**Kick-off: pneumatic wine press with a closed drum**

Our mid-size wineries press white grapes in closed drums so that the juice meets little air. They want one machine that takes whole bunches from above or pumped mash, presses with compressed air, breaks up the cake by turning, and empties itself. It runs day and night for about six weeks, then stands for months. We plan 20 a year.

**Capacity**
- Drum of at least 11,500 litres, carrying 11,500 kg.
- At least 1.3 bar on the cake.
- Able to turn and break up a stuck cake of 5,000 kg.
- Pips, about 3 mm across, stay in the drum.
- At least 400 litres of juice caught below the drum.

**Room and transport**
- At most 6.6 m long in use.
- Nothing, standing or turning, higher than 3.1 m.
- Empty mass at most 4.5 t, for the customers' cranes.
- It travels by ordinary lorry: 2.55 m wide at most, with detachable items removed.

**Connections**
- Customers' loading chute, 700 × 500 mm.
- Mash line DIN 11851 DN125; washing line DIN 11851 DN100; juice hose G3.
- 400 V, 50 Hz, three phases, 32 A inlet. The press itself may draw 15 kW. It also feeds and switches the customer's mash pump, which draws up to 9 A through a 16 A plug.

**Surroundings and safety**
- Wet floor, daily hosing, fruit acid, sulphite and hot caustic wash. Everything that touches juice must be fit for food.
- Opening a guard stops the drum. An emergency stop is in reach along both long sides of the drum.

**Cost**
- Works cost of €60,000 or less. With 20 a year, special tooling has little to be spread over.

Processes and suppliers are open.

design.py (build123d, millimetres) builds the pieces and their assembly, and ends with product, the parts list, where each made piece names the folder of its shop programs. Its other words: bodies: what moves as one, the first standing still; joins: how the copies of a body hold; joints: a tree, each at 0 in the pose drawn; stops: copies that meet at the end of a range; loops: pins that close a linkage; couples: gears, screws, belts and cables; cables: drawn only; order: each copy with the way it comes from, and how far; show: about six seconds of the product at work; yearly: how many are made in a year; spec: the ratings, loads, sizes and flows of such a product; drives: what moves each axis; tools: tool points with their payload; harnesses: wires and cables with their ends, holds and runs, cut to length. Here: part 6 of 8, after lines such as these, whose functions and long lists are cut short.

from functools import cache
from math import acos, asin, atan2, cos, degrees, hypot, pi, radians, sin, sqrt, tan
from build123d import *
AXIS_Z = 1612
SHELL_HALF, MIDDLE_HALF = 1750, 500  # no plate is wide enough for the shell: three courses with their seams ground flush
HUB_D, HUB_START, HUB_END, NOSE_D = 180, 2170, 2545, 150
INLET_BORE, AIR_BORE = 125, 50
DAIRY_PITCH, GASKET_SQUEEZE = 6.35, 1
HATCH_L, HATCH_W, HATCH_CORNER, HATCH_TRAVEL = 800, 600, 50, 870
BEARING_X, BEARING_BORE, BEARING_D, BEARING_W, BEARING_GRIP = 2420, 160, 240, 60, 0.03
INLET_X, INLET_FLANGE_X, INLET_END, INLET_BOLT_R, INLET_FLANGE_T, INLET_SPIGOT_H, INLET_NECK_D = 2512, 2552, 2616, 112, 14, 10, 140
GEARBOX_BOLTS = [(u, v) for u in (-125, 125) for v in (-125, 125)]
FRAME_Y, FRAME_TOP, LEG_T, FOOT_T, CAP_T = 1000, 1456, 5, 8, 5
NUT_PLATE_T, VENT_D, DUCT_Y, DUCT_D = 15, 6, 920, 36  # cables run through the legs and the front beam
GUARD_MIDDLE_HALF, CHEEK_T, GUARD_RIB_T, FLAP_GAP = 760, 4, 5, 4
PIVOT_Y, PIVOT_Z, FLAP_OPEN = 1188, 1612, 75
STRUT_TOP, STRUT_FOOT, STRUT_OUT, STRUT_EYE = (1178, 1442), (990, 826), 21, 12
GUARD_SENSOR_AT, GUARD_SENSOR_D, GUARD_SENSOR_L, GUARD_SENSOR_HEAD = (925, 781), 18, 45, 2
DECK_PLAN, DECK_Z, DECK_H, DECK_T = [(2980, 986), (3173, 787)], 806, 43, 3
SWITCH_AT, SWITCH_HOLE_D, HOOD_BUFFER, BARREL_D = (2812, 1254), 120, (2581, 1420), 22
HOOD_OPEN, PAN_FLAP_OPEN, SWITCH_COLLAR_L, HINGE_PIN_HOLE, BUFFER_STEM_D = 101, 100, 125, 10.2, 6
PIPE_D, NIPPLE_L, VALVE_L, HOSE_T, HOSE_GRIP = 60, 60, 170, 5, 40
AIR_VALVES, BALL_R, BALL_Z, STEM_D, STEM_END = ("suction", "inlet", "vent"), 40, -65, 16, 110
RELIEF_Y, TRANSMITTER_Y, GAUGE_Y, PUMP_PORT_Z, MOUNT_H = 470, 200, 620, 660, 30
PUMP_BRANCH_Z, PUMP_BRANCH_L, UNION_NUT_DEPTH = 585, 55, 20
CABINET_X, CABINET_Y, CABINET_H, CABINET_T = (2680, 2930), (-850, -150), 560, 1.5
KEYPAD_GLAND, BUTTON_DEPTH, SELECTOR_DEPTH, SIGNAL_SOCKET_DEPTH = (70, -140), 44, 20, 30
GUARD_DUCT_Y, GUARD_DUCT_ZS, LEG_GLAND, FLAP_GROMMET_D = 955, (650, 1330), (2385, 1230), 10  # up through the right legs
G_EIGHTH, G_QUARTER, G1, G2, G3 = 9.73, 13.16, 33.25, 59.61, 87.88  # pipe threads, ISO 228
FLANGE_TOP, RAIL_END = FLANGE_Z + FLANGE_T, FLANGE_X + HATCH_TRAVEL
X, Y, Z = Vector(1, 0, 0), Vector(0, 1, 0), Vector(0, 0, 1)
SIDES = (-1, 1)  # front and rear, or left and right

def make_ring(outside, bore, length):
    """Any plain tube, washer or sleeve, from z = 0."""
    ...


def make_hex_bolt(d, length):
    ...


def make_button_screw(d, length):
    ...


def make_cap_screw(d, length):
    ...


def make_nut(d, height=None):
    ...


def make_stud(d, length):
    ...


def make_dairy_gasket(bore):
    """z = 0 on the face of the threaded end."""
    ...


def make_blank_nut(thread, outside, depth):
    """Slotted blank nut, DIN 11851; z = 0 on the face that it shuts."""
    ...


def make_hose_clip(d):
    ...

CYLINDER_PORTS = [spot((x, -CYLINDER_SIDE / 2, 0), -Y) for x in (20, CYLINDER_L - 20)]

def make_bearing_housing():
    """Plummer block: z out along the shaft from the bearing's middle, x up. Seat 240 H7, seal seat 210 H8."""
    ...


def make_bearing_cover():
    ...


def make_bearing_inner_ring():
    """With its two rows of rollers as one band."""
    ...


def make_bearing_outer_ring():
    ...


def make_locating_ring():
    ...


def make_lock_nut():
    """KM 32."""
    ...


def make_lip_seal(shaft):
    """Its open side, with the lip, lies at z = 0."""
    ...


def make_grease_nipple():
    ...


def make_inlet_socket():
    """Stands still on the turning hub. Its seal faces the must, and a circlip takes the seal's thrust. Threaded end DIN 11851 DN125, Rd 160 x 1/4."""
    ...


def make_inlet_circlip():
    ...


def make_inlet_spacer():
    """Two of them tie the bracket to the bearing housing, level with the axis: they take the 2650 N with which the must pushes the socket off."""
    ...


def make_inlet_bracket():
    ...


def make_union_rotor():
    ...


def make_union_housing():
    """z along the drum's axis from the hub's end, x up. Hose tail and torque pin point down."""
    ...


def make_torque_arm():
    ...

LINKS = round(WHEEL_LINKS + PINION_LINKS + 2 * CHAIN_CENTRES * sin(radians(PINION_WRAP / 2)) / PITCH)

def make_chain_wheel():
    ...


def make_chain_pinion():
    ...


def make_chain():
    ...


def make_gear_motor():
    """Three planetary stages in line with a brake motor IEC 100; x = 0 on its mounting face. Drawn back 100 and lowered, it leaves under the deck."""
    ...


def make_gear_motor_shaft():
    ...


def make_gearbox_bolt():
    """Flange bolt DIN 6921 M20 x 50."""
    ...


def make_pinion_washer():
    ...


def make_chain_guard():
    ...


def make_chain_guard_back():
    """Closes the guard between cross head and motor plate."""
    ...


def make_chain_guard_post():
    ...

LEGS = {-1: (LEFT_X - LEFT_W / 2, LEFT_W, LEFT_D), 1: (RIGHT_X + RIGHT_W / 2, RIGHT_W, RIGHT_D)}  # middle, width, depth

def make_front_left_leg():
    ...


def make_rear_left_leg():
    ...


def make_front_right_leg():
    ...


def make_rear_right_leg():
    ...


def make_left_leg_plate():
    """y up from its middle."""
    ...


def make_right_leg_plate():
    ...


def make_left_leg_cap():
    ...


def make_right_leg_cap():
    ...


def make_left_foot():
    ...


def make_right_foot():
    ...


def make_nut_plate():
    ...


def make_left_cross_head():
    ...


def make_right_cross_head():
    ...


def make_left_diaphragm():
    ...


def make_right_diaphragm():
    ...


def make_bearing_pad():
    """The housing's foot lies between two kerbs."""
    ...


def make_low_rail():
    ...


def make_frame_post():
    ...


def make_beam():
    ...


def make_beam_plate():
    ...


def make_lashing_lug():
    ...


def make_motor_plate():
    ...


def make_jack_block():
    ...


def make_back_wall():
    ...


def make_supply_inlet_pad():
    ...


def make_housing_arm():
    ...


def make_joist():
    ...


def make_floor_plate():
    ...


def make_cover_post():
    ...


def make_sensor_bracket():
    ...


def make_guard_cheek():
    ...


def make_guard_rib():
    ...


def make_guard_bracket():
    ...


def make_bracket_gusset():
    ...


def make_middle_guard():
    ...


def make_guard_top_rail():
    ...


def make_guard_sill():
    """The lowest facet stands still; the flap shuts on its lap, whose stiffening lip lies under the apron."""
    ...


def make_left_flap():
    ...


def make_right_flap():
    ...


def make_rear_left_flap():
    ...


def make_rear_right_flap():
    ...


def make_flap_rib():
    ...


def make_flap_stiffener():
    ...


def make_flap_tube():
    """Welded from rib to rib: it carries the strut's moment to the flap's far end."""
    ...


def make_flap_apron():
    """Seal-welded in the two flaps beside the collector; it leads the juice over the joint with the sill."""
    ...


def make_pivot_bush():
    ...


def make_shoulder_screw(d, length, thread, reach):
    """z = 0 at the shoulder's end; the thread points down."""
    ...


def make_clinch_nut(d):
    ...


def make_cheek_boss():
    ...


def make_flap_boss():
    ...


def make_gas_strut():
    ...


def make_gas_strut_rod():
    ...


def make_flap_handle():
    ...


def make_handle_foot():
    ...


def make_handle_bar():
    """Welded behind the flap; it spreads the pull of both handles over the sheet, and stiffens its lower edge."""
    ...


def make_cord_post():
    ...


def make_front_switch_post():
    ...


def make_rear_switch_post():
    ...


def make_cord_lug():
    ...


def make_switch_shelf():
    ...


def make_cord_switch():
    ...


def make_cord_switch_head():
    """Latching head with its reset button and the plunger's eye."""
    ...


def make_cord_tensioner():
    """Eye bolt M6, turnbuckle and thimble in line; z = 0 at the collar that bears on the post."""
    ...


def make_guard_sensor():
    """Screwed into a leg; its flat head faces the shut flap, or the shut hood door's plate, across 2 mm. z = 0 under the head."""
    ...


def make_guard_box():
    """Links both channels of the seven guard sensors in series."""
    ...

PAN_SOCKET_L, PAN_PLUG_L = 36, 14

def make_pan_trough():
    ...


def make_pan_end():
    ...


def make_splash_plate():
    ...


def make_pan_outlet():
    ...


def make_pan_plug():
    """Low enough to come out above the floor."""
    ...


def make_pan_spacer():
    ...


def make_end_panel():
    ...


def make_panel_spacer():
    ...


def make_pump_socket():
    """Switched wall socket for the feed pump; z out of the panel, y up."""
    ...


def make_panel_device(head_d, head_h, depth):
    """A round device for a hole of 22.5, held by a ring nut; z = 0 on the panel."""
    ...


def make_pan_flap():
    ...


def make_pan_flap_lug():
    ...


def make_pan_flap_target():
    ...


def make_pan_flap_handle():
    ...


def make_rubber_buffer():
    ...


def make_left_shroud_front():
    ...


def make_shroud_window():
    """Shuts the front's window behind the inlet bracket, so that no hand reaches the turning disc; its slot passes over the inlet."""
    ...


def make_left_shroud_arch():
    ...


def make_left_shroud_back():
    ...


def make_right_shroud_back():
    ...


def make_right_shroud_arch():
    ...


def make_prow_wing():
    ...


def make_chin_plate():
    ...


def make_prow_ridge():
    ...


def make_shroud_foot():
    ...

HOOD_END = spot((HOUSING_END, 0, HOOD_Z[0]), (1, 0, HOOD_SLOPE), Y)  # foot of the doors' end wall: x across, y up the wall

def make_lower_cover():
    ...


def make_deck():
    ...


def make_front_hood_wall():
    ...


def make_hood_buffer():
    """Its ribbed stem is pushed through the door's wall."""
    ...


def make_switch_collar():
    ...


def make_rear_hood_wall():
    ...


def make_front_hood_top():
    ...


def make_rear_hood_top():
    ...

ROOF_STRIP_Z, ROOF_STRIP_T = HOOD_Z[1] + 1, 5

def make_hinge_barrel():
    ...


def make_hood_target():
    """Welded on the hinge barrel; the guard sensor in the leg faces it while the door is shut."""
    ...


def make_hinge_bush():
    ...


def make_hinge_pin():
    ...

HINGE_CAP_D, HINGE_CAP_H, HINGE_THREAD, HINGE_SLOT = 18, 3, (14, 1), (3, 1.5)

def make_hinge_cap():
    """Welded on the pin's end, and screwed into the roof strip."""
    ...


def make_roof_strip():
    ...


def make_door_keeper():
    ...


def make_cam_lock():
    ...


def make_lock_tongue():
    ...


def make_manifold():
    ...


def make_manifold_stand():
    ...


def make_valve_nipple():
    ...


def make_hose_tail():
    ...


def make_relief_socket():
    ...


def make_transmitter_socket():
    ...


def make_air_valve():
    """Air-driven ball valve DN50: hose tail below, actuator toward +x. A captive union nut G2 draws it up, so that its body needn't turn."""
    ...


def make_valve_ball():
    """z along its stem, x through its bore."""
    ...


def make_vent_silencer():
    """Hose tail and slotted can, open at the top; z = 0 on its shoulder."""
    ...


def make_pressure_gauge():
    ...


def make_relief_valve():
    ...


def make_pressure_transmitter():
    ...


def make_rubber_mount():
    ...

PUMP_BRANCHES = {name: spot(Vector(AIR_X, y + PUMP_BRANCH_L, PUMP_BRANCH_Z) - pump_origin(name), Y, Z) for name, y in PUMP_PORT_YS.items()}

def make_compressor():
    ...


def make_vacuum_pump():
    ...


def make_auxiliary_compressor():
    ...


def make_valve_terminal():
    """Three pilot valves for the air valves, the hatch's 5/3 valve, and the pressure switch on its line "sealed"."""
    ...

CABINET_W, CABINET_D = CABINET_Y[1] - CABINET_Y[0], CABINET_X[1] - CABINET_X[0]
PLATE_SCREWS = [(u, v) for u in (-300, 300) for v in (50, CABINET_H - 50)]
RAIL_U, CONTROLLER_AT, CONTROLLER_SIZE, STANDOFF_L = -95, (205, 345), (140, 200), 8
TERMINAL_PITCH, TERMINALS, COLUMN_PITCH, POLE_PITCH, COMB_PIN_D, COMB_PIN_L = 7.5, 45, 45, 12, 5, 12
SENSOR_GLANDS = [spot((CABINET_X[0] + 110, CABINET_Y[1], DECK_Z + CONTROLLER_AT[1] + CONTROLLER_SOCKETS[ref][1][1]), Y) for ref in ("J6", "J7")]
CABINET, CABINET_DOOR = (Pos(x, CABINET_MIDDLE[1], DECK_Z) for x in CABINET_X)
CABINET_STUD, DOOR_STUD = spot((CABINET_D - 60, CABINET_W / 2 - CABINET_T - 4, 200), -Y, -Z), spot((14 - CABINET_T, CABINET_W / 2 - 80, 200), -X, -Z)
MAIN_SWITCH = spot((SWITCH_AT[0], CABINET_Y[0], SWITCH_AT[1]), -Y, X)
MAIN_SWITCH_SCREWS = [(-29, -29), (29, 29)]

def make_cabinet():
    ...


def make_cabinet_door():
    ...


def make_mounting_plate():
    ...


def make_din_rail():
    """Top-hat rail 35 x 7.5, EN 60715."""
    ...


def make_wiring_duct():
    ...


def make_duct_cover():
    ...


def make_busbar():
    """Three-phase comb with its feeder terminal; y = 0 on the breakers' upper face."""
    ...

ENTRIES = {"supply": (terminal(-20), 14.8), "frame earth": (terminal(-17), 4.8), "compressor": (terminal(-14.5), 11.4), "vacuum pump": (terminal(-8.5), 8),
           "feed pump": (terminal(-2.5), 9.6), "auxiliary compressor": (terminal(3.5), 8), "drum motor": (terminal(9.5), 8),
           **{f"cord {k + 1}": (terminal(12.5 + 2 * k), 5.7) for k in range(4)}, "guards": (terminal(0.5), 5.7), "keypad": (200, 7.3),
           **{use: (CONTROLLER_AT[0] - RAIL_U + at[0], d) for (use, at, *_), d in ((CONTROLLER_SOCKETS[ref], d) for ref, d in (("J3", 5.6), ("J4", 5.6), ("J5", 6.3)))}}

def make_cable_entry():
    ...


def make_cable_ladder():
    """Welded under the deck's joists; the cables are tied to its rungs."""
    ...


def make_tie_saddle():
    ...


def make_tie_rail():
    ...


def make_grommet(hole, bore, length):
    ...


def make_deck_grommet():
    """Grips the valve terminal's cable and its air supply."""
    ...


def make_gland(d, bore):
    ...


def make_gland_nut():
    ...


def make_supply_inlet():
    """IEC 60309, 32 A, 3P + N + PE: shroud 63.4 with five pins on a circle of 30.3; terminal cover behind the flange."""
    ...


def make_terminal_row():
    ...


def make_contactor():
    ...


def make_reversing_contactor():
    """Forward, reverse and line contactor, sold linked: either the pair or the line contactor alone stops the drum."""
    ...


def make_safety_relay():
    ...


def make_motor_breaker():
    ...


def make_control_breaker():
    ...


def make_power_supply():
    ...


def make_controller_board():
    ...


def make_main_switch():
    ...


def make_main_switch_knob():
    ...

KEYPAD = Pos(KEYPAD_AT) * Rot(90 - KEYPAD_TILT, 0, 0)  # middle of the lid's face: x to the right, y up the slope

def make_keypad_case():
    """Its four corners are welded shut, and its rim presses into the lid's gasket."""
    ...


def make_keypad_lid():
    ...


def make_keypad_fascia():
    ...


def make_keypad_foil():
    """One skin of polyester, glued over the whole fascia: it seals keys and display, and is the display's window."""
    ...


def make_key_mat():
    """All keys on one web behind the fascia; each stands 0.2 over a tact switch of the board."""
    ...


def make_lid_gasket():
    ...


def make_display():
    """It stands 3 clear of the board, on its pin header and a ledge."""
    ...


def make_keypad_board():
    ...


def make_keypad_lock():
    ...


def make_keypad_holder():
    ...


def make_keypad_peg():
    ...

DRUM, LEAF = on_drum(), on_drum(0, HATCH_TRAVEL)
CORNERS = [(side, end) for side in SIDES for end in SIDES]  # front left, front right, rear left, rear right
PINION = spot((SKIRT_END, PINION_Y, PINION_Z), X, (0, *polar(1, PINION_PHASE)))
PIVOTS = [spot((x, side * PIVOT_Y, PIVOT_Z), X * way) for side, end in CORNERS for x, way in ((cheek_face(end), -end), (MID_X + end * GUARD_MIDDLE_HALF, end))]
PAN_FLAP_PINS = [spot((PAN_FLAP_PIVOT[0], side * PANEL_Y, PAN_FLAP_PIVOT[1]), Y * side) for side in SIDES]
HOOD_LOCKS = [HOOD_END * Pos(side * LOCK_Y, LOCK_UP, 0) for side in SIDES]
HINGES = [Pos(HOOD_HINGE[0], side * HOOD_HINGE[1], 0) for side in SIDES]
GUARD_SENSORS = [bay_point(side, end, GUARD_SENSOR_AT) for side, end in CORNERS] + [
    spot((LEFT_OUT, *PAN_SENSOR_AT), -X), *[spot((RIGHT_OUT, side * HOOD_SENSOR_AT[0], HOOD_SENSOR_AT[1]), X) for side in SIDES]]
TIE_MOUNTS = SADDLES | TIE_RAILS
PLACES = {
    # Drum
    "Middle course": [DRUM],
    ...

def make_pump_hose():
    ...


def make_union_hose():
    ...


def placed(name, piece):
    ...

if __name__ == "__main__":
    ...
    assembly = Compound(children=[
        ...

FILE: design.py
        *placed("Bearing housing", make_bearing_housing()),  # Bearing housing
        *placed("Bearing cover", make_bearing_cover()),  # Bearing cover
        *placed("Bearing inner ring", make_bearing_inner_ring()),  # Bearing inner ring
        *placed("Bearing outer ring", make_bearing_outer_ring()),  # Bearing outer ring
        *placed("Locating ring", make_locating_ring()),  # Locating ring
        *placed("Lock nut", make_lock_nut()),  # Lock nut
        *placed("Inner lip seal", make_lip_seal(HUB_D)),  # Inner lip seal
        *placed("Outer lip seal", make_lip_seal(NOSE_D)),  # Outer lip seal
        *placed("Bearing cover bolt", make_hex_bolt(10, 35)),  # Bearing cover bolt
        *placed("Housing bolt", make_hex_bolt(20, 55)),  # Housing bolt
        *placed("Grease nipple", make_grease_nipple()),  # Grease nipple
        *placed("Inlet socket", make_inlet_socket()),  # Inlet socket
        *placed("Inlet seal", make_lip_seal(NOSE_D)),  # Inlet seal
        *placed("Inlet circlip", make_inlet_circlip()),  # Inlet circlip
        *placed("Inlet gasket", make_dairy_gasket(INLET_BORE)),  # Inlet gasket
        *placed("Inlet cap", make_blank_nut(160, 178, 25)),  # Inlet cap
        *placed("Inlet bracket", make_inlet_bracket()),  # Inlet bracket
        *placed("Inlet spacer", make_inlet_spacer()),  # Inlet spacer
        *placed("Inlet tie bolt", make_hex_bolt(10, 90)),  # Inlet tie bolt
        *placed("Inlet bolt", make_hex_bolt(12, 20)),  # Inlet bolt
        *placed("Union rotor", make_union_rotor()),  # Union rotor
        *placed("Union housing", make_union_housing()),  # Union housing
        *placed("Union screw", make_cap_screw(8, 25)),  # Union screw
        *placed("Torque arm", make_torque_arm()),  # Torque arm
        *placed("Torque arm bolt", make_hex_bolt(8, 16)),  # Torque arm bolt
        *placed("Chain wheel", make_chain_wheel()),  # Chain wheel
        *placed("Chain wheel bolt", make_hex_bolt(16, 45)),  # Chain wheel bolt
        *placed("Chain", make_chain()),  # Chain
        *placed("Chain pinion", make_chain_pinion()),  # Chain pinion
        *placed("Pinion washer", make_pinion_washer()),  # Pinion washer
        *placed("Pinion bolt", make_hex_bolt(20, 45)),  # Pinion bolt
        *placed("Gear motor shaft", make_gear_motor_shaft()),  # Gear motor shaft
        *placed("Gear motor", make_gear_motor()),  # Gear motor
        *placed("Gearbox bolt", make_gearbox_bolt()),  # Gearbox bolt
        *placed("Jack block", make_jack_block()),  # Jack block
        *placed("Jack nut", make_nut(16)),  # Jack nut
        *placed("Jack bolt", make_hex_bolt(16, 120)),  # Jack bolt
        *placed("Chain guard", make_chain_guard()),  # Chain guard
        *placed("Chain guard back", make_chain_guard_back()),  # Chain guard back
        *placed("Chain guard post", make_chain_guard_post()),  # Chain guard post
        *placed("Chain guard bolt", make_hex_bolt(8, 16)),  # Chain guard bolt
        *placed("Sensor bracket", make_sensor_bracket()),  # Sensor bracket
        *placed("Drum sensor", make_stud(18, 80)),  # Drum sensor
        *placed("Sensor nut", make_ring(26, 18, 4)),  # Sensor nut
        *placed("Front left leg", make_front_left_leg()),  # Front left leg
        *placed("Rear left leg", make_rear_left_leg()),  # Rear left leg
        *placed("Front right leg", make_front_right_leg()),  # Front right leg
        *placed("Rear right leg", make_rear_right_leg()),  # Rear right leg
        *placed("Left leg plate", make_left_leg_plate()),  # Left leg plate
        *placed("Right leg plate", make_right_leg_plate()),  # Right leg plate
        *placed("Left leg cap", make_left_leg_cap()),  # Left leg cap
        *placed("Right leg cap", make_right_leg_cap()),  # Right leg cap
        *placed("Left foot", make_left_foot()),  # Left foot
        *placed("Right foot", make_right_foot()),  # Right foot
        *placed("Nut plate", make_nut_plate()),  # Nut plate
        *placed("Left cross head", make_left_cross_head()),  # Left cross head
        *placed("Right cross head", make_right_cross_head()),  # Right cross head
        *placed("Left diaphragm", make_left_diaphragm()),  # Left diaphragm
        *placed("Right diaphragm", make_right_diaphragm()),  # Right diaphragm
        *placed("Bearing pad", make_bearing_pad()),  # Bearing pad
        *placed("Low rail", make_low_rail()),  # Low rail
        *placed("Frame post", make_frame_post()),  # Frame post
        *placed("Motor plate", make_motor_plate()),  # Motor plate
        *placed("Back wall", make_back_wall()),  # Back wall
        *placed("Housing arm", make_housing_arm()),  # Housing arm
        *placed("Joist", make_joist()),  # Joist
        *placed("Beam", make_beam()),  # Beam
        *placed("Beam plate", make_beam_plate()),  # Beam plate
        *placed("Beam bolt", make_hex_bolt(16, 35)),  # Beam bolt
        *placed("Lashing lug", make_lashing_lug()),  # Lashing lug
        *placed("Guard bracket", make_guard_bracket()),  # Guard bracket
        *placed("Bracket gusset", make_bracket_gusset()),  # Bracket gusset
        *placed("Middle guard", make_middle_guard()),  # Middle guard
        *placed("Guard rib", make_guard_rib()),  # Guard rib
        *placed("Guard cheek", make_guard_cheek()),  # Guard cheek
        *placed("Guard top rail", make_guard_top_rail()),  # Guard top rail
        *placed("Guard sill", make_guard_sill()),  # Guard sill
        *placed("Cheek bolt", make_hex_bolt(10, 16)),  # Cheek bolt
        *placed("Guard rib bolt", make_hex_bolt(10, 16)),  # Guard rib bolt
        *placed("Left flap", make_left_flap()),  # Left flap
        *placed("Right flap", make_right_flap()),  # Right flap
        *placed("Rear left flap", make_rear_left_flap()),  # Rear left flap
        *placed("Rear right flap", make_rear_right_flap()),  # Rear right flap
        *placed("Flap rib", make_flap_rib()),  # Flap rib
        *placed("Flap stiffener", make_flap_stiffener()),  # Flap stiffener
        *placed("Flap tube", make_flap_tube()),  # Flap tube
        *placed("Flap apron", make_flap_apron()),  # Flap apron
        *placed("Flap screw", make_button_screw(6, 10)),  # Flap screw
        *placed("Flap handle", make_flap_handle()),  # Flap handle
        *placed("Handle foot", make_handle_foot()),  # Handle foot
        *placed("Handle screw", make_button_screw(6, 10)),  # Handle screw
        *placed("Handle bar", make_handle_bar()),  # Handle bar
        *placed("Pivot bush", make_pivot_bush()),  # Pivot bush
        *placed("Pivot screw", make_shoulder_screw(12, 10, 10, 18)),  # Pivot screw
        *placed("Pivot nut", make_nut(10)),  # Pivot nut
        *placed("Cheek boss", make_cheek_boss()),  # Cheek boss
        *placed("Flap boss", make_flap_boss()),  # Flap boss
        *placed("Gas strut", make_gas_strut()),  # Gas strut
        *placed("Gas strut rod", make_gas_strut_rod()),  # Gas strut rod
        *placed("Strut screw", make_shoulder_screw(10, STRUT_EYE, 8, 11)),  # Strut screw
        *placed("Cord post", make_cord_post()),  # Cord post
        *placed("Front switch post", make_front_switch_post()),  # Front switch post
        *placed("Rear switch post", make_rear_switch_post()),  # Rear switch post
        *placed("Cord post bolt", make_hex_bolt(6, 8)),  # Cord post bolt
        *placed("Cord lug", make_cord_lug()),  # Cord lug
        *placed("Switch shelf", make_switch_shelf()),  # Switch shelf
        *placed("Cord switch", make_cord_switch()),  # Cord switch
        *placed("Cord switch head", make_cord_switch_head()),  # Cord switch head
        *placed("Cord switch screw", make_cap_screw(5, 35)),  # Cord switch screw
        *placed("Cord tensioner", make_cord_tensioner()),  # Cord tensioner
        *placed("Tensioner nut", make_nut(6)),  # Tensioner nut
        *placed("Guard sensor", make_guard_sensor()),  # Guard sensor
        *placed("Guard box", make_guard_box()),  # Guard box
        *placed("Guard box screw", make_cap_screw(5, 35)),  # Guard box screw
        *placed("Pan trough", make_pan_trough()),  # Pan trough
        *placed("Pan end", make_pan_end()),  # Pan end
        *placed("Pan outlet", make_pan_outlet()),  # Pan outlet
        *placed("Pan plug", make_pan_plug()),  # Pan plug
        *placed("Splash plate", make_splash_plate()),  # Splash plate
        *placed("Splash screw", make_button_screw(6, 10)),  # Splash screw
        *placed("Splash nut", make_clinch_nut(6)),  # Splash nut
        *placed("Pan spacer", make_pan_spacer()),  # Pan spacer
        *placed("Pan bolt", make_hex_bolt(12, 25)),  # Pan bolt
        *placed("End panel", make_end_panel()),  # End panel
        *placed("Panel spacer", make_panel_spacer()),  # Panel spacer
        *placed("Panel screw", make_button_screw(6, 45)),  # Panel screw
        *placed("Pump socket", make_pump_socket()),  # Pump socket
        *placed("Pump socket screw", make_cap_screw(5, 16)),  # Pump socket screw
        *placed("Pump socket nut", make_clinch_nut(5)),  # Pump socket nut
        *placed("Signal socket", make_panel_device(34, 26, SIGNAL_SOCKET_DEPTH)),  # Signal socket
        *placed("Pan flap", make_pan_flap()),  # Pan flap
        *placed("Pan flap lug", make_pan_flap_lug()),  # Pan flap lug
        *placed("Pan flap screw", make_shoulder_screw(8, 12, 6, 9)),  # Pan flap screw
        *placed("Pan flap nut", make_clinch_nut(6)),  # Pan flap nut
        *placed("Pan flap handle", make_pan_flap_handle()),  # Pan flap handle
        *placed("Pan flap target", make_pan_flap_target()),  # Pan flap target
        *placed("Rubber buffer", make_rubber_buffer()),  # Rubber buffer
        *placed("Hood buffer", make_hood_buffer()),  # Hood buffer
        *placed("Left shroud front", make_left_shroud_front()),  # Left shroud front
        *placed("Shroud window", make_shroud_window()),  # Shroud window
        *placed("Left shroud arch", make_left_shroud_arch()),  # Left shroud arch
        *placed("Left shroud back", make_left_shroud_back()),  # Left shroud back
        *placed("Right shroud arch", make_right_shroud_arch()),  # Right shroud arch
        *placed("Right shroud back", make_right_shroud_back()),  # Right shroud back
        *placed("Prow wing", make_prow_wing()),  # Prow wing
        *placed("Chin plate", make_chin_plate()),  # Chin plate
        *placed("Prow ridge", make_prow_ridge()),  # Prow ridge
        *placed("Shroud foot", make_shroud_foot()),  # Shroud foot
        *placed("Shroud screw", make_hex_bolt(6, 12)),  # Shroud screw
        *placed("Floor plate", make_floor_plate()),  # Floor plate
        *placed("Deck", make_deck()),  # Deck
        *placed("Deck bolt", make_hex_bolt(8, 16)),  # Deck bolt
        *placed("Cover post", make_cover_post()),  # Cover post
        *placed("Lower cover", make_lower_cover()),  # Lower cover
        *placed("Lower cover screw", make_button_screw(6, 10)),  # Lower cover screw
        *placed("Front hood wall", make_front_hood_wall()),  # Front hood wall
        *placed("Rear hood wall", make_rear_hood_wall()),  # Rear hood wall
        *placed("Switch collar", make_switch_collar()),  # Switch collar
        *placed("Front hood top", make_front_hood_top()),  # Front hood top
        *placed("Rear hood top", make_rear_hood_top()),  # Rear hood top
        *placed("Hinge barrel", make_hinge_barrel()),  # Hinge barrel
        *placed("Hood target", make_hood_target()),  # Hood target
        *placed("Hinge bush", make_hinge_bush()),  # Hinge bush
        *placed("Hinge pin", make_hinge_pin()),  # Hinge pin
        *placed("Hinge cap", make_hinge_cap()),  # Hinge cap
        *placed("Roof strip", make_roof_strip()),  # Roof strip
        *placed("Door keeper", make_door_keeper()),  # Door keeper
        *placed("Cam lock", make_cam_lock()),  # Cam lock
        *placed("Lock tongue", make_lock_tongue()),  # Lock tongue
        *placed("Ring nut", make_ring(30, 22, 5)),  # Ring nut
        *placed("Rubber mount", make_rubber_mount()),  # Rubber mount
        *placed("Pump bolt", make_hex_bolt(8, 16)),  # Pump bolt
        *placed("Compressor", make_compressor()),  # Compressor
        *placed("Vacuum pump", make_vacuum_pump()),  # Vacuum pump
        *placed("Auxiliary compressor", make_auxiliary_compressor()),  # Auxiliary compressor
        *placed("Manifold", make_manifold()),  # Manifold
        *placed("Manifold stand", make_manifold_stand()),  # Manifold stand
        *placed("Stand bolt", make_hex_bolt(6, 12)),  # Stand bolt
        *placed("Valve nipple", make_valve_nipple()),  # Valve nipple
        *placed("Hose tail", make_hose_tail()),  # Hose tail
        *placed("Relief socket", make_relief_socket()),  # Relief socket
        *placed("Transmitter socket", make_transmitter_socket()),  # Transmitter socket
        *placed("Relief valve", make_relief_valve()),  # Relief valve
        *placed("Compressor relief valve", make_relief_valve()),  # Compressor relief valve
        *placed("Vacuum relief valve", make_relief_valve()),  # Vacuum relief valve
        *placed("Pressure transmitter", make_pressure_transmitter()),  # Pressure transmitter
        *placed("Pressure gauge", make_pressure_gauge()),  # Pressure gauge
        *placed("Air valve", make_air_valve()),  # Air valve
        *placed("Valve ball", make_valve_ball()),  # Valve ball
        *placed("Vent silencer", make_vent_silencer()),  # Vent silencer
        *placed("Pump hose", make_pump_hose()),  # Pump hose
        *placed("Union hose", make_union_hose()),  # Union hose
        *placed("Hose clip", make_hose_clip(PIPE_D + 2 * HOSE_T - 0.4)),  # Hose clip
        *placed("Valve terminal", make_valve_terminal()),  # Valve terminal
        *placed("Valve terminal bolt", make_hex_bolt(6, 16)),  # Valve terminal bolt
        *placed("Cabinet", make_cabinet()),  # Cabinet
        *placed("Cabinet door", make_cabinet_door()),  # Cabinet door
        *placed("Cabinet bolt", make_hex_bolt(6, 10)),  # Cabinet bolt
        *placed("Mounting plate", make_mounting_plate()),  # Mounting plate
        *placed("Mounting plate bolt", make_hex_bolt(6, 12)),  # Mounting plate bolt
        *placed("DIN rail", make_din_rail()),  # DIN rail
        *placed("Wiring duct", make_wiring_duct()),  # Wiring duct
        *placed("Duct cover", make_duct_cover()),  # Duct cover
        *placed("Rail screw", make_button_screw(5, 6)),  # Rail screw
        *placed("Terminal row", make_terminal_row()),  # Terminal row
        *placed("Contactor", make_contactor()),  # Contactor
        *placed("Reversing contactor", make_reversing_contactor()),  # Reversing contactor
        *placed("Safety relay", make_safety_relay()),  # Safety relay
        *placed("Motor breaker", make_motor_breaker()),  # Motor breaker
        *placed("Control breaker", make_control_breaker()),  # Control breaker
        *placed("Power supply", make_power_supply()),  # Power supply
        *placed("Busbar", make_busbar()),  # Busbar
        *placed("Controller board", make_controller_board()),  # Controller board
        *placed("Standoff", make_ring(4.2, 3, STANDOFF_L)),  # Standoff
        *placed("Board screw", make_button_screw(3, 6)),  # Board screw
        *placed("Main switch", make_main_switch()),  # Main switch
        *placed("Main switch knob", make_main_switch_knob()),  # Main switch knob
        *placed("Main switch screw", make_button_screw(4, 10)),  # Main switch screw
        *placed("Keypad holder", make_keypad_holder()),  # Keypad holder
        *placed("Holder bolt", make_hex_bolt(6, 8)),  # Holder bolt
        *placed("Keypad peg", make_keypad_peg()),  # Keypad peg
        *placed("Keypad case", make_keypad_case()),  # Keypad case
        *placed("Keypad lid", make_keypad_lid()),  # Keypad lid
        *placed("Lid screw", make_button_screw(4, 8)),  # Lid screw
        *placed("Lid nut", make_clinch_nut(4)),  # Lid nut
        *placed("Keypad fascia", make_keypad_fascia()),  # Keypad fascia
        *placed("Keypad board", make_keypad_board()),  # Keypad board
        *placed("Key mat", make_key_mat()),  # Key mat
        *placed("Keypad foil", make_keypad_foil()),  # Keypad foil
        *placed("Lid gasket", make_lid_gasket()),  # Lid gasket
        *placed("Display", make_display()),  # Display
        *placed("Stop button", make_panel_device(32, 24, BUTTON_DEPTH)),  # Stop button
        *placed("Start button", make_panel_device(24, 10, BUTTON_DEPTH)),  # Start button
        *placed("Keypad lock", make_keypad_lock()),  # Keypad lock
        *placed("Supply inlet pad", make_supply_inlet_pad()),  # Supply inlet pad
        *placed("Supply inlet", make_supply_inlet()),  # Supply inlet
        *placed("Supply inlet screw", make_button_screw(5, 12)),  # Supply inlet screw
        *placed("Cable entry", make_cable_entry()),  # Cable entry
        *placed("Cable ladder", make_cable_ladder()),  # Cable ladder
        *placed("Tie saddle", make_tie_saddle()),  # Tie saddle
        *placed("Tie rail", make_tie_rail()),  # Tie rail
        *placed("Grommet", make_grommet(DUCT_D, DUCT_D - 5, CHEEK_T + LEG_T)),  # Grommet
        *placed("Deck grommet", make_deck_grommet()),  # Deck grommet
        *placed("Cheek grommet", make_grommet(DUCT_D, 2 * ENTRIES["cord 1"][1], CHEEK_T + LEG_T)),  # Cheek grommet
        *placed("Flap grommet", make_grommet(FLAP_GROMMET_D, ENTRIES["cord 1"][1], 4)),  # Flap grommet
        *placed("Sensor gland", make_gland(12, 5.1)),  # Sensor gland
        *placed("Keypad gland", make_gland(16, ENTRIES["keypad"][1])),  # Keypad gland
        *placed("Gland nut", make_gland_nut()),  # Gland nut
        *placed("Earth stud", make_ring(6, 0, 20)),  # Earth stud
        *placed("Earth nut", make_nut(6)),  # Earth nut
    ])


# ======================================================================== Product
def every(*names):
    """All copies of these pieces; a single copy or a group stands for itself, and a list for all that it names."""
    return [copy for name in names for copy in (every(*name) if isinstance(name, list) else [f"{name}-{k + 1}" for k in range(len(PLACES[name]))] if name in PLACES else [name])]


def share(name, k, of):
    """The k-th of so many even shares of a piece's copies."""
    copies = every(name)
    return copies[k * len(copies) // of:(k + 1) * len(copies) // of]


def mounts(*names):
    """The tie saddles and tie rails of these names."""
    return [copy for copy, name in zip(every("Tie saddle", "Tie rail"), TIE_MOUNTS) if name in names]


def thread(male, d, pitch, start, end):
    start, end = ([0, 0, p] if isinstance(p, (int, float)) else list(p) for p in (start, end))
    return {"male": male, "d": d, "pitch": pitch, "from": start, "to": end}


def thread_at(place, male, d, pitch, length):
    return thread(male, d, pitch, place.position, (place * Pos(0, 0, length)).position)


def sensor_threads(leg_name, *sensors):
    """A leg's threads for these guard sensors; those of the side flaps lie behind a cheek."""
    seats = [PLACES[leg_name][0].inverse() * GUARD_SENSORS[k] * Pos(0, 0, -CHEEK_T * (k < len(CORNERS))) for k in sensors]
    return [thread_at(seat, False, GUARD_SENSOR_D, 1, -LEG_T) for seat in seats]


def unit(name, finish, material, grams, *threads):
    return {"bought": name, "finish": finish, "material": material, "grams": grams, **({"threads": list(threads)} if threads else {})}


STAINLESS, STEEL, ALUMINIUM = "stainless steel 304", "steel C45", "aluminium 6061-T6"
STANDARD_PARTS = {
    "Lifting eye bolt": "ISO4017 M12x25", "Shell cap nut": "DIN1587 M10", "Head cap nut": "DIN1587 M10", "Shell clamp screw": "ISO7380 M10x25",
    "Head clamp screw": "ISO7380 M10x20", "Channel screw": "ISO7380 M8x45", "Hatch stop screw": "ISO7380 M6x20", "Leaf roof screw": "ISO7380 M5x10",
    "Leaf side screw": "ISO7380 M6x12", "Rod nut": "ISO4035 M16x1.5", "Cylinder bolt": "ISO4017 M12x70", "Cylinder nut": "ISO4032 M12",
    "Valve box screw": "ISO7380 M6x12", "Valve block stud": "ROD M6x25", "Valve block nut": "ISO4032 M6", "Bearing cover bolt": "ISO4017 M10x35",
    "Housing bolt": "ISO4017 M20x55", "Inlet bolt": "ISO4017 M12x20", "Union screw": "ISO4762 M8x25", "Torque arm bolt": "ISO4017 M8x16",
    "Chain wheel bolt": "ISO4017 M16x45", "Pinion bolt": "ISO4017 M20x45", "Inlet tie bolt": "ISO4017 M10x90",
    "Jack nut": "ISO4032 M16", "Jack bolt": "ISO4017 M16x120", "Chain guard bolt": "ISO4017 M8x16", "Beam bolt": "ISO4017 M16x35", "Cheek bolt": "ISO4017 M10x16",
    "Guard rib bolt": "ISO4017 M10x16", "Flap screw": "ISO7380 M6x10", "Handle screw": "ISO7380 M6x10", "Pivot nut": "ISO4032 M10",
    "Cord post bolt": "ISO4017 M6x8", "Cord switch screw": "ISO4762 M5x35", "Tensioner nut": "ISO4032 M6", "Splash screw": "ISO7380 M6x10",
    "Splash nut": "CLINCH M6", "Pan bolt": "ISO4017 M12x25", "Panel screw": "ISO7380 M6x45", "Pump socket screw": "ISO4762 M5x16", "Pump socket nut": "CLINCH M5",
    "Pan flap nut": "CLINCH M6", "Rubber buffer": "FOOT 16x6", "Shroud screw": "ISO4017 M6x12", "Deck bolt": "ISO4017 M8x16",
    "Lower cover screw": "ISO7380 M6x10", "Pump bolt": "ISO4017 M8x16", "Stand bolt": "ISO4017 M6x12", "Cabinet bolt": "ISO4017 M6x10",
    "Mounting plate bolt": "ISO4017 M6x12", "Rail screw": "ISO7380 M5x6", "Standoff": "STANDOFF M3x8", "Board screw": "ISO7380 M3x6",
    "Main switch screw": "ISO7380 M4x10", "Holder bolt": "ISO4017 M6x8", "Lid screw": "ISO7380 M4x8", "Lid nut": "CLINCH M4",
    "Valve terminal bolt": "ISO4017 M6x16", "Supply inlet screw": "ISO7380 M5x12", "Sensor gland": "GLAND M12", "Keypad gland": "GLAND M16",
    "Guard box screw": "ISO4762 M5x35", "Liner pin": "ISO2338 8x14", "Earth stud": "STUD M6x20", "Earth nut": "ISO4032 M6",
}
DISHED_HEAD = "torispherical head DIN 28011, 2010 x 5, with holes to order"
BEARING = "spherical roller bearing 23032, 160 x 240 x 60"
GEAR_MOTOR = "planetary gearbox 222:1, 4000 N m, splined shaft DIN 5480 70 x 3, with brake motor 400 V 3 kW"
AIR_CYLINDER = "pneumatic cylinder ISO 15552 50 x 900 with rear eye"
ROTARY_UNION = "rotary air union DN50 with three pilot passages, O-rings in its flange"
BALL_VALVE = "ball valve DN50, PTFE seats, union nut G2, with spring-return pneumatic actuator 30 N m"
GAS_STRUT = "gas spring 10/22, 1000 N, stroke 120, stainless"
CORD_SWITCH = "rope-pull emergency stop switch 24 V, latching, two break contacts"
CAM_LOCK = "quarter-turn cam lock 22 with detent"
ENCLOSURE = "stainless enclosure 700 x 560 x 270 IP66 with locking door on lift-off hinges"
ISOLATOR = "main switch 400 V 40 A, three poles, lockable, with detent"
BOUGHT_UNITS = {
    "Left head": unit(f"{DISHED_HEAD}, inlet end", "stainless steel", STAINLESS, 163000),
    "Right head": unit(f"{DISHED_HEAD}, drive end", "stainless steel", STAINLESS, 165000),
    "Bearing inner ring": unit(BEARING, "steel", "bearing steel 100Cr6", 5000),
    "Bearing outer ring": unit(BEARING, "steel", "bearing steel 100Cr6", 4500),
    "Lock nut": unit("lock nut KM 32, M160 x 3, with locking screw", "steel", STEEL, 2300, thread(False, BEARING_BORE, 3, 0, 25)),
    "Inner lip seal": unit("shaft seal 180 x 210 x 15", "black rubber", "rubber NBR", 250),
    "Outer lip seal": unit("shaft seal 150 x 180 x 15", "black rubber", "rubber FKM", 210),
    "Inlet seal": unit("pressure shaft seal 150 x 180 x 15 for 5 bar, food grade, stainless spring", "black rubber", "rubber FKM", 230),
    "Inlet circlip": unit("retaining clip, flat-wire snap ring SB 180, stainless", "stainless steel", "stainless spring steel 301", 55) | {"flexible": True},
    "Grease nipple": unit("grease nipple DIN 71412 G1/8", "stainless steel", STAINLESS, 8, thread(True, G_EIGHTH, 0.907, 0, -6)),
    "Gear motor": unit(GEAR_MOTOR, "#4d6478 paint", "cast iron", 124000, *[thread(False, 20, 2.5, (0, *p), (36, *p)) for p in GEARBOX_BOLTS]),
    "Gear motor shaft": unit(GEAR_MOTOR, "steel", "alloy steel 42CrMo4", 6700, thread(False, 20, 2.5, 1, 44)),
    "Gearbox bolt": unit("flange bolt DIN 6921 M20 x 50", "stainless steel", STAINLESS, 225, thread(True, 20, 2.5, 0, -50)),
    "Chain": unit(f"roller chain ISO 606 24B-1, heavy series, 225 kN, {LINKS} links", "blackened steel", STEEL, 38000),
    "Hatch cylinder": unit(AIR_CYLINDER, "aluminium", ALUMINIUM, 4600, *[thread_at(port, False, G_QUARTER, 1.337, -12) for port in CYLINDER_PORTS]),
    "Hatch piston rod": unit(AIR_CYLINDER, "stainless steel", STAINLESS, 2600, thread(True, 16, 1.5, 0, 28)),
    "Hatch seal": unit("inflatable seal 16 x 10, endless, with air stem", "white rubber", "silicone", 280),
    "Hatch valve block": unit("pneumatic valve block G1/8: pilot checks, sequence valve, regulator", "aluminium", ALUMINIUM, 1700),
    "Limit valve": unit("magnet-worked pneumatic limit valve 3/2, clip-on for the cylinder's groove", "aluminium", ALUMINIUM, 60),
    "Union rotor": unit(ROTARY_UNION, "stainless steel", STAINLESS, 4000),
    "Union housing": unit(ROTARY_UNION, "aluminium", ALUMINIUM, 3000),
    "Cleaning cap": unit("blank nut DIN 11851 DN100", "stainless steel", STAINLESS, 1500, thread(False, 130, DAIRY_PITCH, 0, -19)),
    "Inlet cap": unit("blank nut DIN 11851 DN125", "stainless steel", STAINLESS, 2400, thread(False, 160, DAIRY_PITCH, 0, -25)),
    "Cleaning gasket": unit("gasket DIN 11851 DN100", "black rubber", "rubber EPDM", 11),
    "Inlet gasket": unit("gasket DIN 11851 DN125", "black rubber", "rubber EPDM", 19),
    "Outlet sleeve": unit("offset hose sleeve DN50, food grade", "black rubber", "rubber EPDM", 110),
    "Sleeve clip": unit("worm-drive hose clip 50-70", "stainless steel", STAINLESS, 30) | {"flexible": True},
    "Hose clip": unit("worm-drive hose clip 60-80", "stainless steel", STAINLESS, 33) | {"flexible": True},
    "Channel plug": unit("expanding plug DN50 with knob", "black rubber", "rubber EPDM", 80),
    "Drum sensor": unit("inductive sensor M18, 24 V", "nickel", "brass C360", 70, thread(True, 18, 1, 0, -80)),
    "Sensor nut": unit("sensor nut M18 x 1", "nickel", "brass C360", 6, thread(False, 18, 1, 0, 4)),
    "Gas strut": unit(GAS_STRUT, "stainless steel", STAINLESS, 450),
    "Gas strut rod": unit(GAS_STRUT, "stainless steel", STAINLESS, 230),
    "Pivot screw": unit("shoulder screw 12 x 10, M10", "stainless steel", STAINLESS, 35, thread(True, 10, 1.5, 0, -18)),
    "Strut screw": unit("shoulder screw 10 x 12, M8", "stainless steel", STAINLESS, 22, thread(True, 8, 1.25, 0, -11)),
    "Pan flap screw": unit("shoulder screw 8 x 12, M6", "stainless steel", STAINLESS, 13, thread(True, 6, 1, 0, -9)),
    "Pivot bush": unit("flanged plain bush 12 x 16 x 10", "black plastic", "acetal (POM)", 2),
    "Hinge bush": unit("flanged plain bush 10 x 16 x 16", "black plastic", "acetal (POM)", 3),
    "Hood buffer": unit("push-in door stop 16 x 12 with ribbed stem 6", "black plastic", "PA6", 3),
    "Cord switch": unit(CORD_SWITCH, "#565c6e plastic", "PA6-GF30", 170),
    "Cord switch head": unit(CORD_SWITCH, "#b5282a plastic", "PA6-GF30", 110),
    "Cord tensioner": unit("rope tensioner: eye bolt M6, turnbuckle and thimble", "stainless steel", STAINLESS, 100, thread(True, 6, 1, 0, -14)),
    "Guard sensor": unit("fail-safe inductive guard sensor M18, 24 V, two safe outputs, IP69K, with lead", "stainless steel", STAINLESS, 70,
                         thread(True, GUARD_SENSOR_D, 1, 0, -GUARD_SENSOR_L)),
    "Guard box": unit("series junction box 24 V for seven safety sensors, sockets M12, IP67", "yellow plastic", "PA6", 220),
    "Pump socket": unit("switched wall socket CEE 400 V 16 A", "#d6d8d0 plastic", "PC", 1300),

    "Signal socket": unit("panel socket 24 V, four poles, with cap", "black plastic", "PA6", 35, thread(True, 22, 1.5, 0, -14)),
    "Ring nut": unit("ring nut M22 x 1.5", "nickel", "brass C360", 8, thread(False, 22, 1.5, 0, 5)),
    "Cam lock": unit(CAM_LOCK, "stainless steel", STAINLESS, 50, thread(True, 22, 1.5, 0, -18)),
    "Lock tongue": unit(CAM_LOCK, "stainless steel", STAINLESS, 40),
    "Compressor": unit("oil-free rotary vane compressor 400 V 7.5 kW, 140 m3/h at 1.5 bar, with check valve, cooling fan and aftercooler", "#59616a paint", "cast iron", 168000,
                       thread_at(PUMP_BRANCHES["Compressor"], False, G1, 2.309, -20)),
    "Vacuum pump": unit("side-channel vacuum pump 400 V 2.2 kW", "aluminium", "aluminium A380", 30000, thread_at(PUMP_BRANCHES["Vacuum pump"], False, G1, 2.309, -20)),
    "Auxiliary compressor": unit("oil-free piston compressor 400 V 0.55 kW, 8 bar, with receiver and filter regulator", "#2f4f7f paint", "aluminium A380", 19000),
    "Rubber mount": unit("rubber mount 40 x 30, M8 stud and socket", "black rubber", "rubber NR", 85, thread(True, 8, 1.25, 0, -12), thread(False, 8, 1.25, MOUNT_H, MOUNT_H - 12)),
    "Air valve": unit(BALL_VALVE, "aluminium", ALUMINIUM, 3400, thread(False, G2, 2.309, 0, -UNION_NUT_DEPTH)),
    "Valve ball": unit(BALL_VALVE, "stainless steel", STAINLESS, 800),
    "Vent silencer": unit("blow-off silencer with hose tail 60", "black plastic", "PP", 130),
    "Pressure gauge": unit("pressure gauge 63, -1 to 3 bar, G1/4", "stainless steel", STAINLESS, 180, thread(True, G_QUARTER, 1.337, 0, -12)),
    "Relief valve": unit("safety valve G1, set to 1.6 bar", "brass", "brass CW617N", 650, thread(True, G1, 2.309, 0, -16)),
    "Compressor relief valve": unit("safety valve G1, set to 1.8 bar", "brass", "brass CW617N", 650, thread(True, G1, 2.309, 0, -16)),
    "Vacuum relief valve": unit("vacuum relief valve G1, set to -0.3 bar", "brass", "brass CW617N", 650, thread(True, G1, 2.309, 0, -16)),
    "Pressure transmitter": unit("pressure transmitter -1 to 3 bar, G1/4, 24 V", "stainless steel", STAINLESS, 90, thread(True, G_QUARTER, 1.337, 0, -12)),
    "Valve nipple": unit("weld nipple G2 x 60", "stainless steel", STAINLESS, 380, thread(True, G2, 2.309, 0, 24)),
    "Hose tail": unit("weld hose tail 60", "stainless steel", STAINLESS, 250),
    "Relief socket": unit("weld socket G1", "stainless steel", STAINLESS, 100, thread(False, G1, 2.309, 0, 24)),
    "Transmitter socket": unit("weld socket G1/4", "stainless steel", STAINLESS, 45, thread(False, G_QUARTER, 1.337, 0, 24)),
    "Pan outlet": unit("weld socket G3", "stainless steel", STAINLESS, 500, thread(False, G3, 2.309, 0, PAN_SOCKET_L)),
    "Pan plug": unit("screw plug G3 with sealing collar", "stainless steel", STAINLESS, 900, thread(True, G3, 2.309, 0, -PAN_PLUG_L)),
    "Pump hose": unit("air and suction hose 60 x 5", "black rubber", "rubber EPDM", 550),
    "Union hose": unit("air and suction hose 60 x 5, short", "black rubber", "rubber EPDM", 360),
    "Cabinet": unit(ENCLOSURE, "stainless steel", STAINLESS, 12400, *[thread(False, 6, 1, (20, *p), (6, *p)) for p in PLATE_SCREWS],
                    *[thread(False, 4, 0.7, *[(SWITCH_AT[0] - CABINET_X[0] + u, t - CABINET_W / 2, SWITCH_AT[1] - DECK_Z + v) for t in (0, CABINET_T)]) for u, v in MAIN_SWITCH_SCREWS],
                    *[thread_at(CABINET.inverse() * at, False, 12, 1.5, -CABINET_T) for at in SENSOR_GLANDS], thread_at(CABINET_STUD, True, 6, 1, 12)),
    "Cabinet door": unit(ENCLOSURE, "stainless steel", STAINLESS, 5600, thread_at(DOOR_STUD, True, 6, 1, 12)),
    "Main switch": unit(ISOLATOR, "#c9a81e plastic", "PA6", 190),
    "Main switch knob": unit(ISOLATOR, "#a01c1c plastic", "PA6", 40),
    "DIN rail": unit("top-hat rail 35 x 7.5", "zinc steel", "galvanised steel DX51D", 130),
    "Wiring duct": unit("slotted wiring duct 40 x 60", "grey plastic", "PVC", 110),
    "Terminal row": unit(f"row of {TERMINALS} rail terminals 6 mm2 with earth terminals, multi-deck terminals and jumpers, clip-on", "grey plastic", "PA6", 680),
    "Contactor": unit("contactor 400 V 18 A, coil 24 V, clip-on", "dark grey plastic", "PA6", 480),
    "Safety relay": unit("safety relay 24 V, two channels, two safe contacts, monitored reset, clip-on", "yellow plastic", "PA6", 320),
    "Motor breaker": unit("motor circuit breaker 400 V, clip-on", "light grey plastic", "PA6", 300),
    "Control breaker": unit("miniature circuit breaker C2, two poles, clip-on", "light grey plastic", "PA6", 240),
    "Power supply": unit("power supply 400 V to 24 V 120 W, clip-on", "aluminium", ALUMINIUM, 620),
    "Display": unit("character display 2 x 16, 5 V", "#7fa040 plastic", "PC", 30),
    "Stop button": unit("emergency stop button 22, 24 V, IP66, two break contacts", "#d23a28 plastic", "PA6", 45, thread(True, 22, 1.5, 0, -14)),
    "Start button": unit("push button 22, 24 V, IP66, two make contacts", "#7c9440 plastic", "PA6", 30, thread(True, 22, 1.5, 0, -14)),
    "Keypad lock": unit("selector switch 22 with wing knob, 24 V", "black plastic", "PA6", 35, thread(True, 22, 1.5, 0, -14)),
    "Reversing contactor": unit("interlocked reversing pair in series with a line contactor, 400 V 9 A, mirror contacts, coils 24 V, clip-on", "dark grey plastic", "PA6", 1480),
    "Busbar": unit("three-phase plug-in comb busbar 63 A with feeder terminal", "light grey plastic", "PA6", 210),
    "Duct cover": unit("cover for wiring duct 40", "grey plastic", "PVC", 30),
    "Supply inlet": unit("mains inlet CEE 400 V 32 A, five poles, IP67", "#b5282a plastic", "PA6", 290),
    "Cable entry": unit("cable entry plate IP66, press-in, pierced to suit", "grey rubber", "rubber EPDM", 230),
    "Grommet": unit("open grommet for a hole of 36", "black rubber", "rubber EPDM", 4),
    "Deck grommet": unit("sealing grommet for a hole of 36, pierced for two lines", "black rubber", "rubber EPDM", 9),
    "Cheek grommet": unit("sealing grommet for a hole of 36", "black rubber", "rubber EPDM", 12),
    "Line clip": unit("self-adhesive clip for tube 6", "grey plastic", "PA6", 2),
    "Flap grommet": unit("sealing grommet for a hole of 10", "black rubber", "rubber EPDM", 0.6),
    "Gland nut": unit("lock nut M16 x 1.5", "nickel", "brass C360", 3, thread(False, 16, 1.5, 0, 3)),
    "Valve terminal": unit("solenoid valve terminal 24 V, coils of 2 W: three 3/2 valves, one 5/3, one pressure switch 2 bar", "aluminium", ALUMINIUM, 950),
    "Hub fitting": unit("push-in fitting G1/8 for tube 6", "stainless steel", STAINLESS, 15, thread(True, G_EIGHTH, 0.907, 0, -6)),
    "Throttle fitting": unit("one-way throttle G1/4, push-in for tube 6", "stainless steel", STAINLESS, 45, thread(True, G_QUARTER, 1.337, 0, -6)),
}
CLOTH = {"material": "fabric", "finish": "#e8e2d0 plastic"}  # polyester coated with polyurethane on both faces
IRON = {"material": "ductile iron", "finish": "#6b7075 paint"}
BOARD = {"material": "FR4", "finish": "green plastic"}
OTHER_THAN_PLAIN_STAINLESS = {
    "Membrane body": CLOTH, "Left membrane end": CLOTH, "Right membrane end": CLOTH, "Membrane tongue": CLOTH, "Head hem": CLOTH, "Bow hem": CLOTH,
    "Bearing housing": IRON, "Bearing cover": IRON, "Keypad board": BOARD, "Controller board": BOARD,
    "Chain wheel": {"material": STEEL, "finish": "zinc steel"},
    "Chain pinion": {"material": STEEL, "finish": "zinc steel"},
    "Slide liner": {"material": "UHMW-PE", "finish": "white plastic"},
    "Mounting plate": {"material": "galvanised steel DX51D", "finish": "zinc steel"},
    "Keypad fascia": {"material": "aluminium 5052-H32", "finish": "#e4e0a0 paint"},
    "Keypad foil": {"material": "PET", "finish": "clear"},
    "Key mat": {"material": "silicone", "finish": "#b3261e rubber"},
    "Lid gasket": {"material": "foam", "finish": "black rubber"},
    "Cleaning port": {"threads": [thread(True, 130, DAIRY_PITCH, 0, -20)]},
    "Inlet socket": {"threads": [thread(True, 160, DAIRY_PITCH, INLET_END, INLET_END - 28)]},
    "Hinge cap": {"threads": [thread(True, *HINGE_THREAD, 0, -ROOF_STRIP_T)]},
    "Roof strip": {"threads": [thread(False, *HINGE_THREAD, -ROOF_STRIP_T / 2, ROOF_STRIP_T / 2)]},
    "Front left leg": {"threads": sensor_threads("Front left leg", 0)},
    "Front right leg": {"threads": [thread(False, 16, 1.5, *[(LEG_GLAND[0] - LEGS[1][0], y, LEG_GLAND[1]) for y in (0, LEG_T)]), *sensor_threads("Front right leg", 1, 5)]},
    "Rear left leg": {"threads": sensor_threads("Rear left leg", 2, 4)},
    "Rear right leg": {"threads": sensor_threads("Rear right leg", 3, 6)},
}


def piece_entry(name):
    if name in STANDARD_PARTS:
        return {"bought": STANDARD_PARTS[name], **({} if name.endswith("buffer") else {"material": STAINLESS, "finish": "stainless steel"})}
    made = {"folder": name.lower().replace(" ", "_"), "material": STAINLESS, "finish": "stainless steel"}
    return BOUGHT_UNITS.get(name) or {**made, **OTHER_THAN_PLAIN_STAINLESS.get(name, {})}


# ---- Bodies and joints
BAY_NAMES, SIDE_NAMES = ["front left", "front right", "rear left", "rear right"], ["front", "rear"]
FLAP_SHEETS = ["Left flap-1", "Right flap-1", "Rear left flap-1", "Rear right flap-1"]
FLAP_SCREWS = [every("Flap screw")[3 * k:3 * k + 3] + odd for k, odd in enumerate((["Flap screw-13"], [], [], ["Flap screw-14"]))]
LEG_COPIES, COURSES, HEADS = [f"{name.capitalize()} leg-1" for name in BAY_NAMES], ["Left course-1", "Right course-1"], ["Left head-1", "Right head-1"]
HUBS, DISCS, MEMBRANE_ENDS = ["Inlet hub-1", "Drive hub-1"], ["Left disc-1", "Right disc-1"], ["Left membrane end-1", "Right membrane end-1"]
LEG_PLATES = ["Left leg plate-1", "Right leg plate-1", "Left leg plate-2", "Right leg plate-2"]
MANIFOLD_MOUNTS = mounts("hatch lines", "drum sensor", "transmitter")
HOOD_WALLS, HOOD_TOPS = ["Front hood wall-1", "Rear hood wall-1"], ["Front hood top-1", "Rear hood top-1"]


def from_to(first, last):
    names = list(PLACES)
    return names[names.index(first):names.index(last) + 1]


def flap_copies(k):
    side = k // 2
    cord = [f"Switch shelf-{side + 1}", f"Flap grommet-{side + 1}", *[share(name, side + 2, 4) for name in ("Cord switch", "Cord switch head", "Cord switch screw")]] \
        if k % 2 else [f"Flap apron-{side + 1}", f"Cord lug-{side + 1}", f"Cord tensioner-{side + 3}", f"Tensioner nut-{side + 3}"]
    shared = ("Flap rib", "Flap stiffener", "Flap tube", "Flap handle", "Handle foot", "Handle screw", "Handle bar", "Pivot bush", "Flap boss")
    return every(FLAP_SHEETS[k], FLAP_SCREWS[k], f"Strut screw-{k + 5}", cord, [share(name, k, 4) for name in shared])


BODIES = {
    "frame": ["Beam-1"],
    "drum": every(from_to("Middle course", "Hatch stop screw"), "Hatch cylinder", from_to("Cylinder lug", "Throttle fitting"), "Bearing inner ring", "Lock nut",
                  "Union rotor", "Union screw", "Chain wheel", "Chain wheel bolt", mounts("disc", "rail post")),
    "hatch": every(from_to("Leaf plate", "Leaf side screw"), "Hatch piston rod", "Rod nut"),
    "pinion": every(from_to("Chain pinion", "Gear motor shaft")),
    **{f"{name} flap": flap_copies(k) for k, name in enumerate(BAY_NAMES)},
    **{f"{name} strut": [f"Gas strut-{k + 1}"] for k, name in enumerate(BAY_NAMES)},
    **{f"{name} strut rod": [f"Gas strut rod-{k + 1}"] for k, name in enumerate(BAY_NAMES)},
    **{f"{name} hood": every(HOOD_WALLS[k], HOOD_TOPS[k], f"Hood buffer-{k + 1}", f"Ring nut-{k + 1}", [share(n, k, 2) for n in ("Hinge barrel", "Hood target", "Hinge bush", "Cam lock")],
                             [] if k else "Switch collar") for k, name in enumerate(SIDE_NAMES)},
    **{f"{name} lock": [f"Lock tongue-{k + 1}"] for k, name in enumerate(SIDE_NAMES)},
    "pan flap": every("Pan flap", "Pan flap screw", "Pan flap nut", "Pan flap handle", "Pan flap target"),
    "cabinet door": ["Cabinet door-1", "Earth nut-3"],
    **{f"{name} valve": [f"Valve ball-{k + 1}"] for k, name in enumerate(AIR_VALVES)},
    "main switch": ["Main switch knob-1"],
    "keypad": every(from_to("Keypad case", "Keypad lock"), share("Standoff", 1, 2), share("Board screw", 1, 2), every("Ring nut")[4:], "Keypad gland-2", "Gland nut"),
}


def z_of(place):
    return Plane(place).z_dir


def joint(name, kind, on, at, axis, span=None, **more):
    return {"name": name, "type": kind, "on": on, "moves": name, "at": list(at), "axis": list(axis), **({"range": span} if span else {}), **more}


def flap_joints(k):
    name, (side, _), strut = BAY_NAMES[k], CORNERS[k], PLACES["Gas strut"][k]
    return [joint(f"{name} flap", "hinge", "frame", PIVOTS[2 * k].position, X * side, [0, FLAP_OPEN], holds_by=[f"Gas strut-{k + 1}", f"Gas strut rod-{k + 1}"]),
            joint(f"{name} strut", "hinge", "frame", strut.position, X * side),
            joint(f"{name} strut rod", "slide", f"{name} strut", strut.position, z_of(strut), [-5, 115])]


JOINTS = [
    joint("drum", "hinge", "frame", DRUM.position, X),
    joint("pinion", "hinge", "frame", PINION.position, X),
    joint("hatch", "slide", "drum", (HATCH_TRAVEL, 0, AXIS_Z + FLANGE_TOP), -X, [0, HATCH_TRAVEL]),
    *[entry for k in range(4) for entry in flap_joints(k)],
    *[joint(f"{name} hood", "hinge", "frame", HINGES[k].position + Z * DECK_Z, Z * SIDES[k], [0, HOOD_OPEN], after={f"{name} lock": 90}) for k, name in enumerate(SIDE_NAMES)],
    *[joint(f"{name} lock", "hinge", f"{name} hood", HOOD_LOCKS[k].position, z_of(HOOD_END) * SIDES[k], [0, 90], holds_by=[f"Cam lock-{k + 1}", f"Lock tongue-{k + 1}"])
      for k, name in enumerate(SIDE_NAMES)],
    joint("pan flap", "hinge", "frame", PAN_FLAP_PINS[0].position, Y, [0, PAN_FLAP_OPEN], holds_by="hand"),
    joint("cabinet door", "hinge", "frame", (CABINET_X[1] + 8, CABINET_Y[1] + 8, DECK_Z + 100), Z, [0, 90], after={"front lock": 90, "front hood": HOOD_OPEN}),
    *[joint(f"{name} valve", "hinge", "frame", at.position, X, [0, 90]) for name, at in zip(AIR_VALVES, PLACES["Valve ball"])],
    joint("main switch", "hinge", "frame", MAIN_SWITCH.position, Y, [0, 90], holds_by=["Main switch-1", "Main switch knob-1"]),
    joint("keypad", "slide", "frame", PLACES["Keypad peg"][0].position, z_of(KEYPAD), [0, 40], loose=True),
]


# ---- Joins. Welds are TIG.
def joined(how, *pairs):
    """Each copy of the first with its turn of the second."""
    lists = [(every(first), every(second)) for first, second in pairs]
    return [[copy, seconds[k * len(seconds) // len(firsts)], how] for firsts, seconds in lists for k, copy in enumerate(firsts)]


def on_course(name):
    """Each copy with the course that it stands on."""
    return [(copy, "Middle course-1" if abs(at.position.X) < MIDDLE_HALF else COURSES[at.position.X > 0]) for copy, at in zip(every(name), PLACES[name])]


JOINS = joined(
    "weld",
    (COURSES, "Middle course"), (HEADS, COURSES), (HUBS, HEADS), ("Gusset", HEADS), ("Gusset", HUBS), ("Skirt", HEADS), (DISCS, "Skirt"), (DISCS, HUBS),
    ("Sensor target", "Right disc"), ("Lifting pad", HEADS), ("Cleaning port", "Left course"), ("Vane", COURSES), ("Port guard", "Right head"),
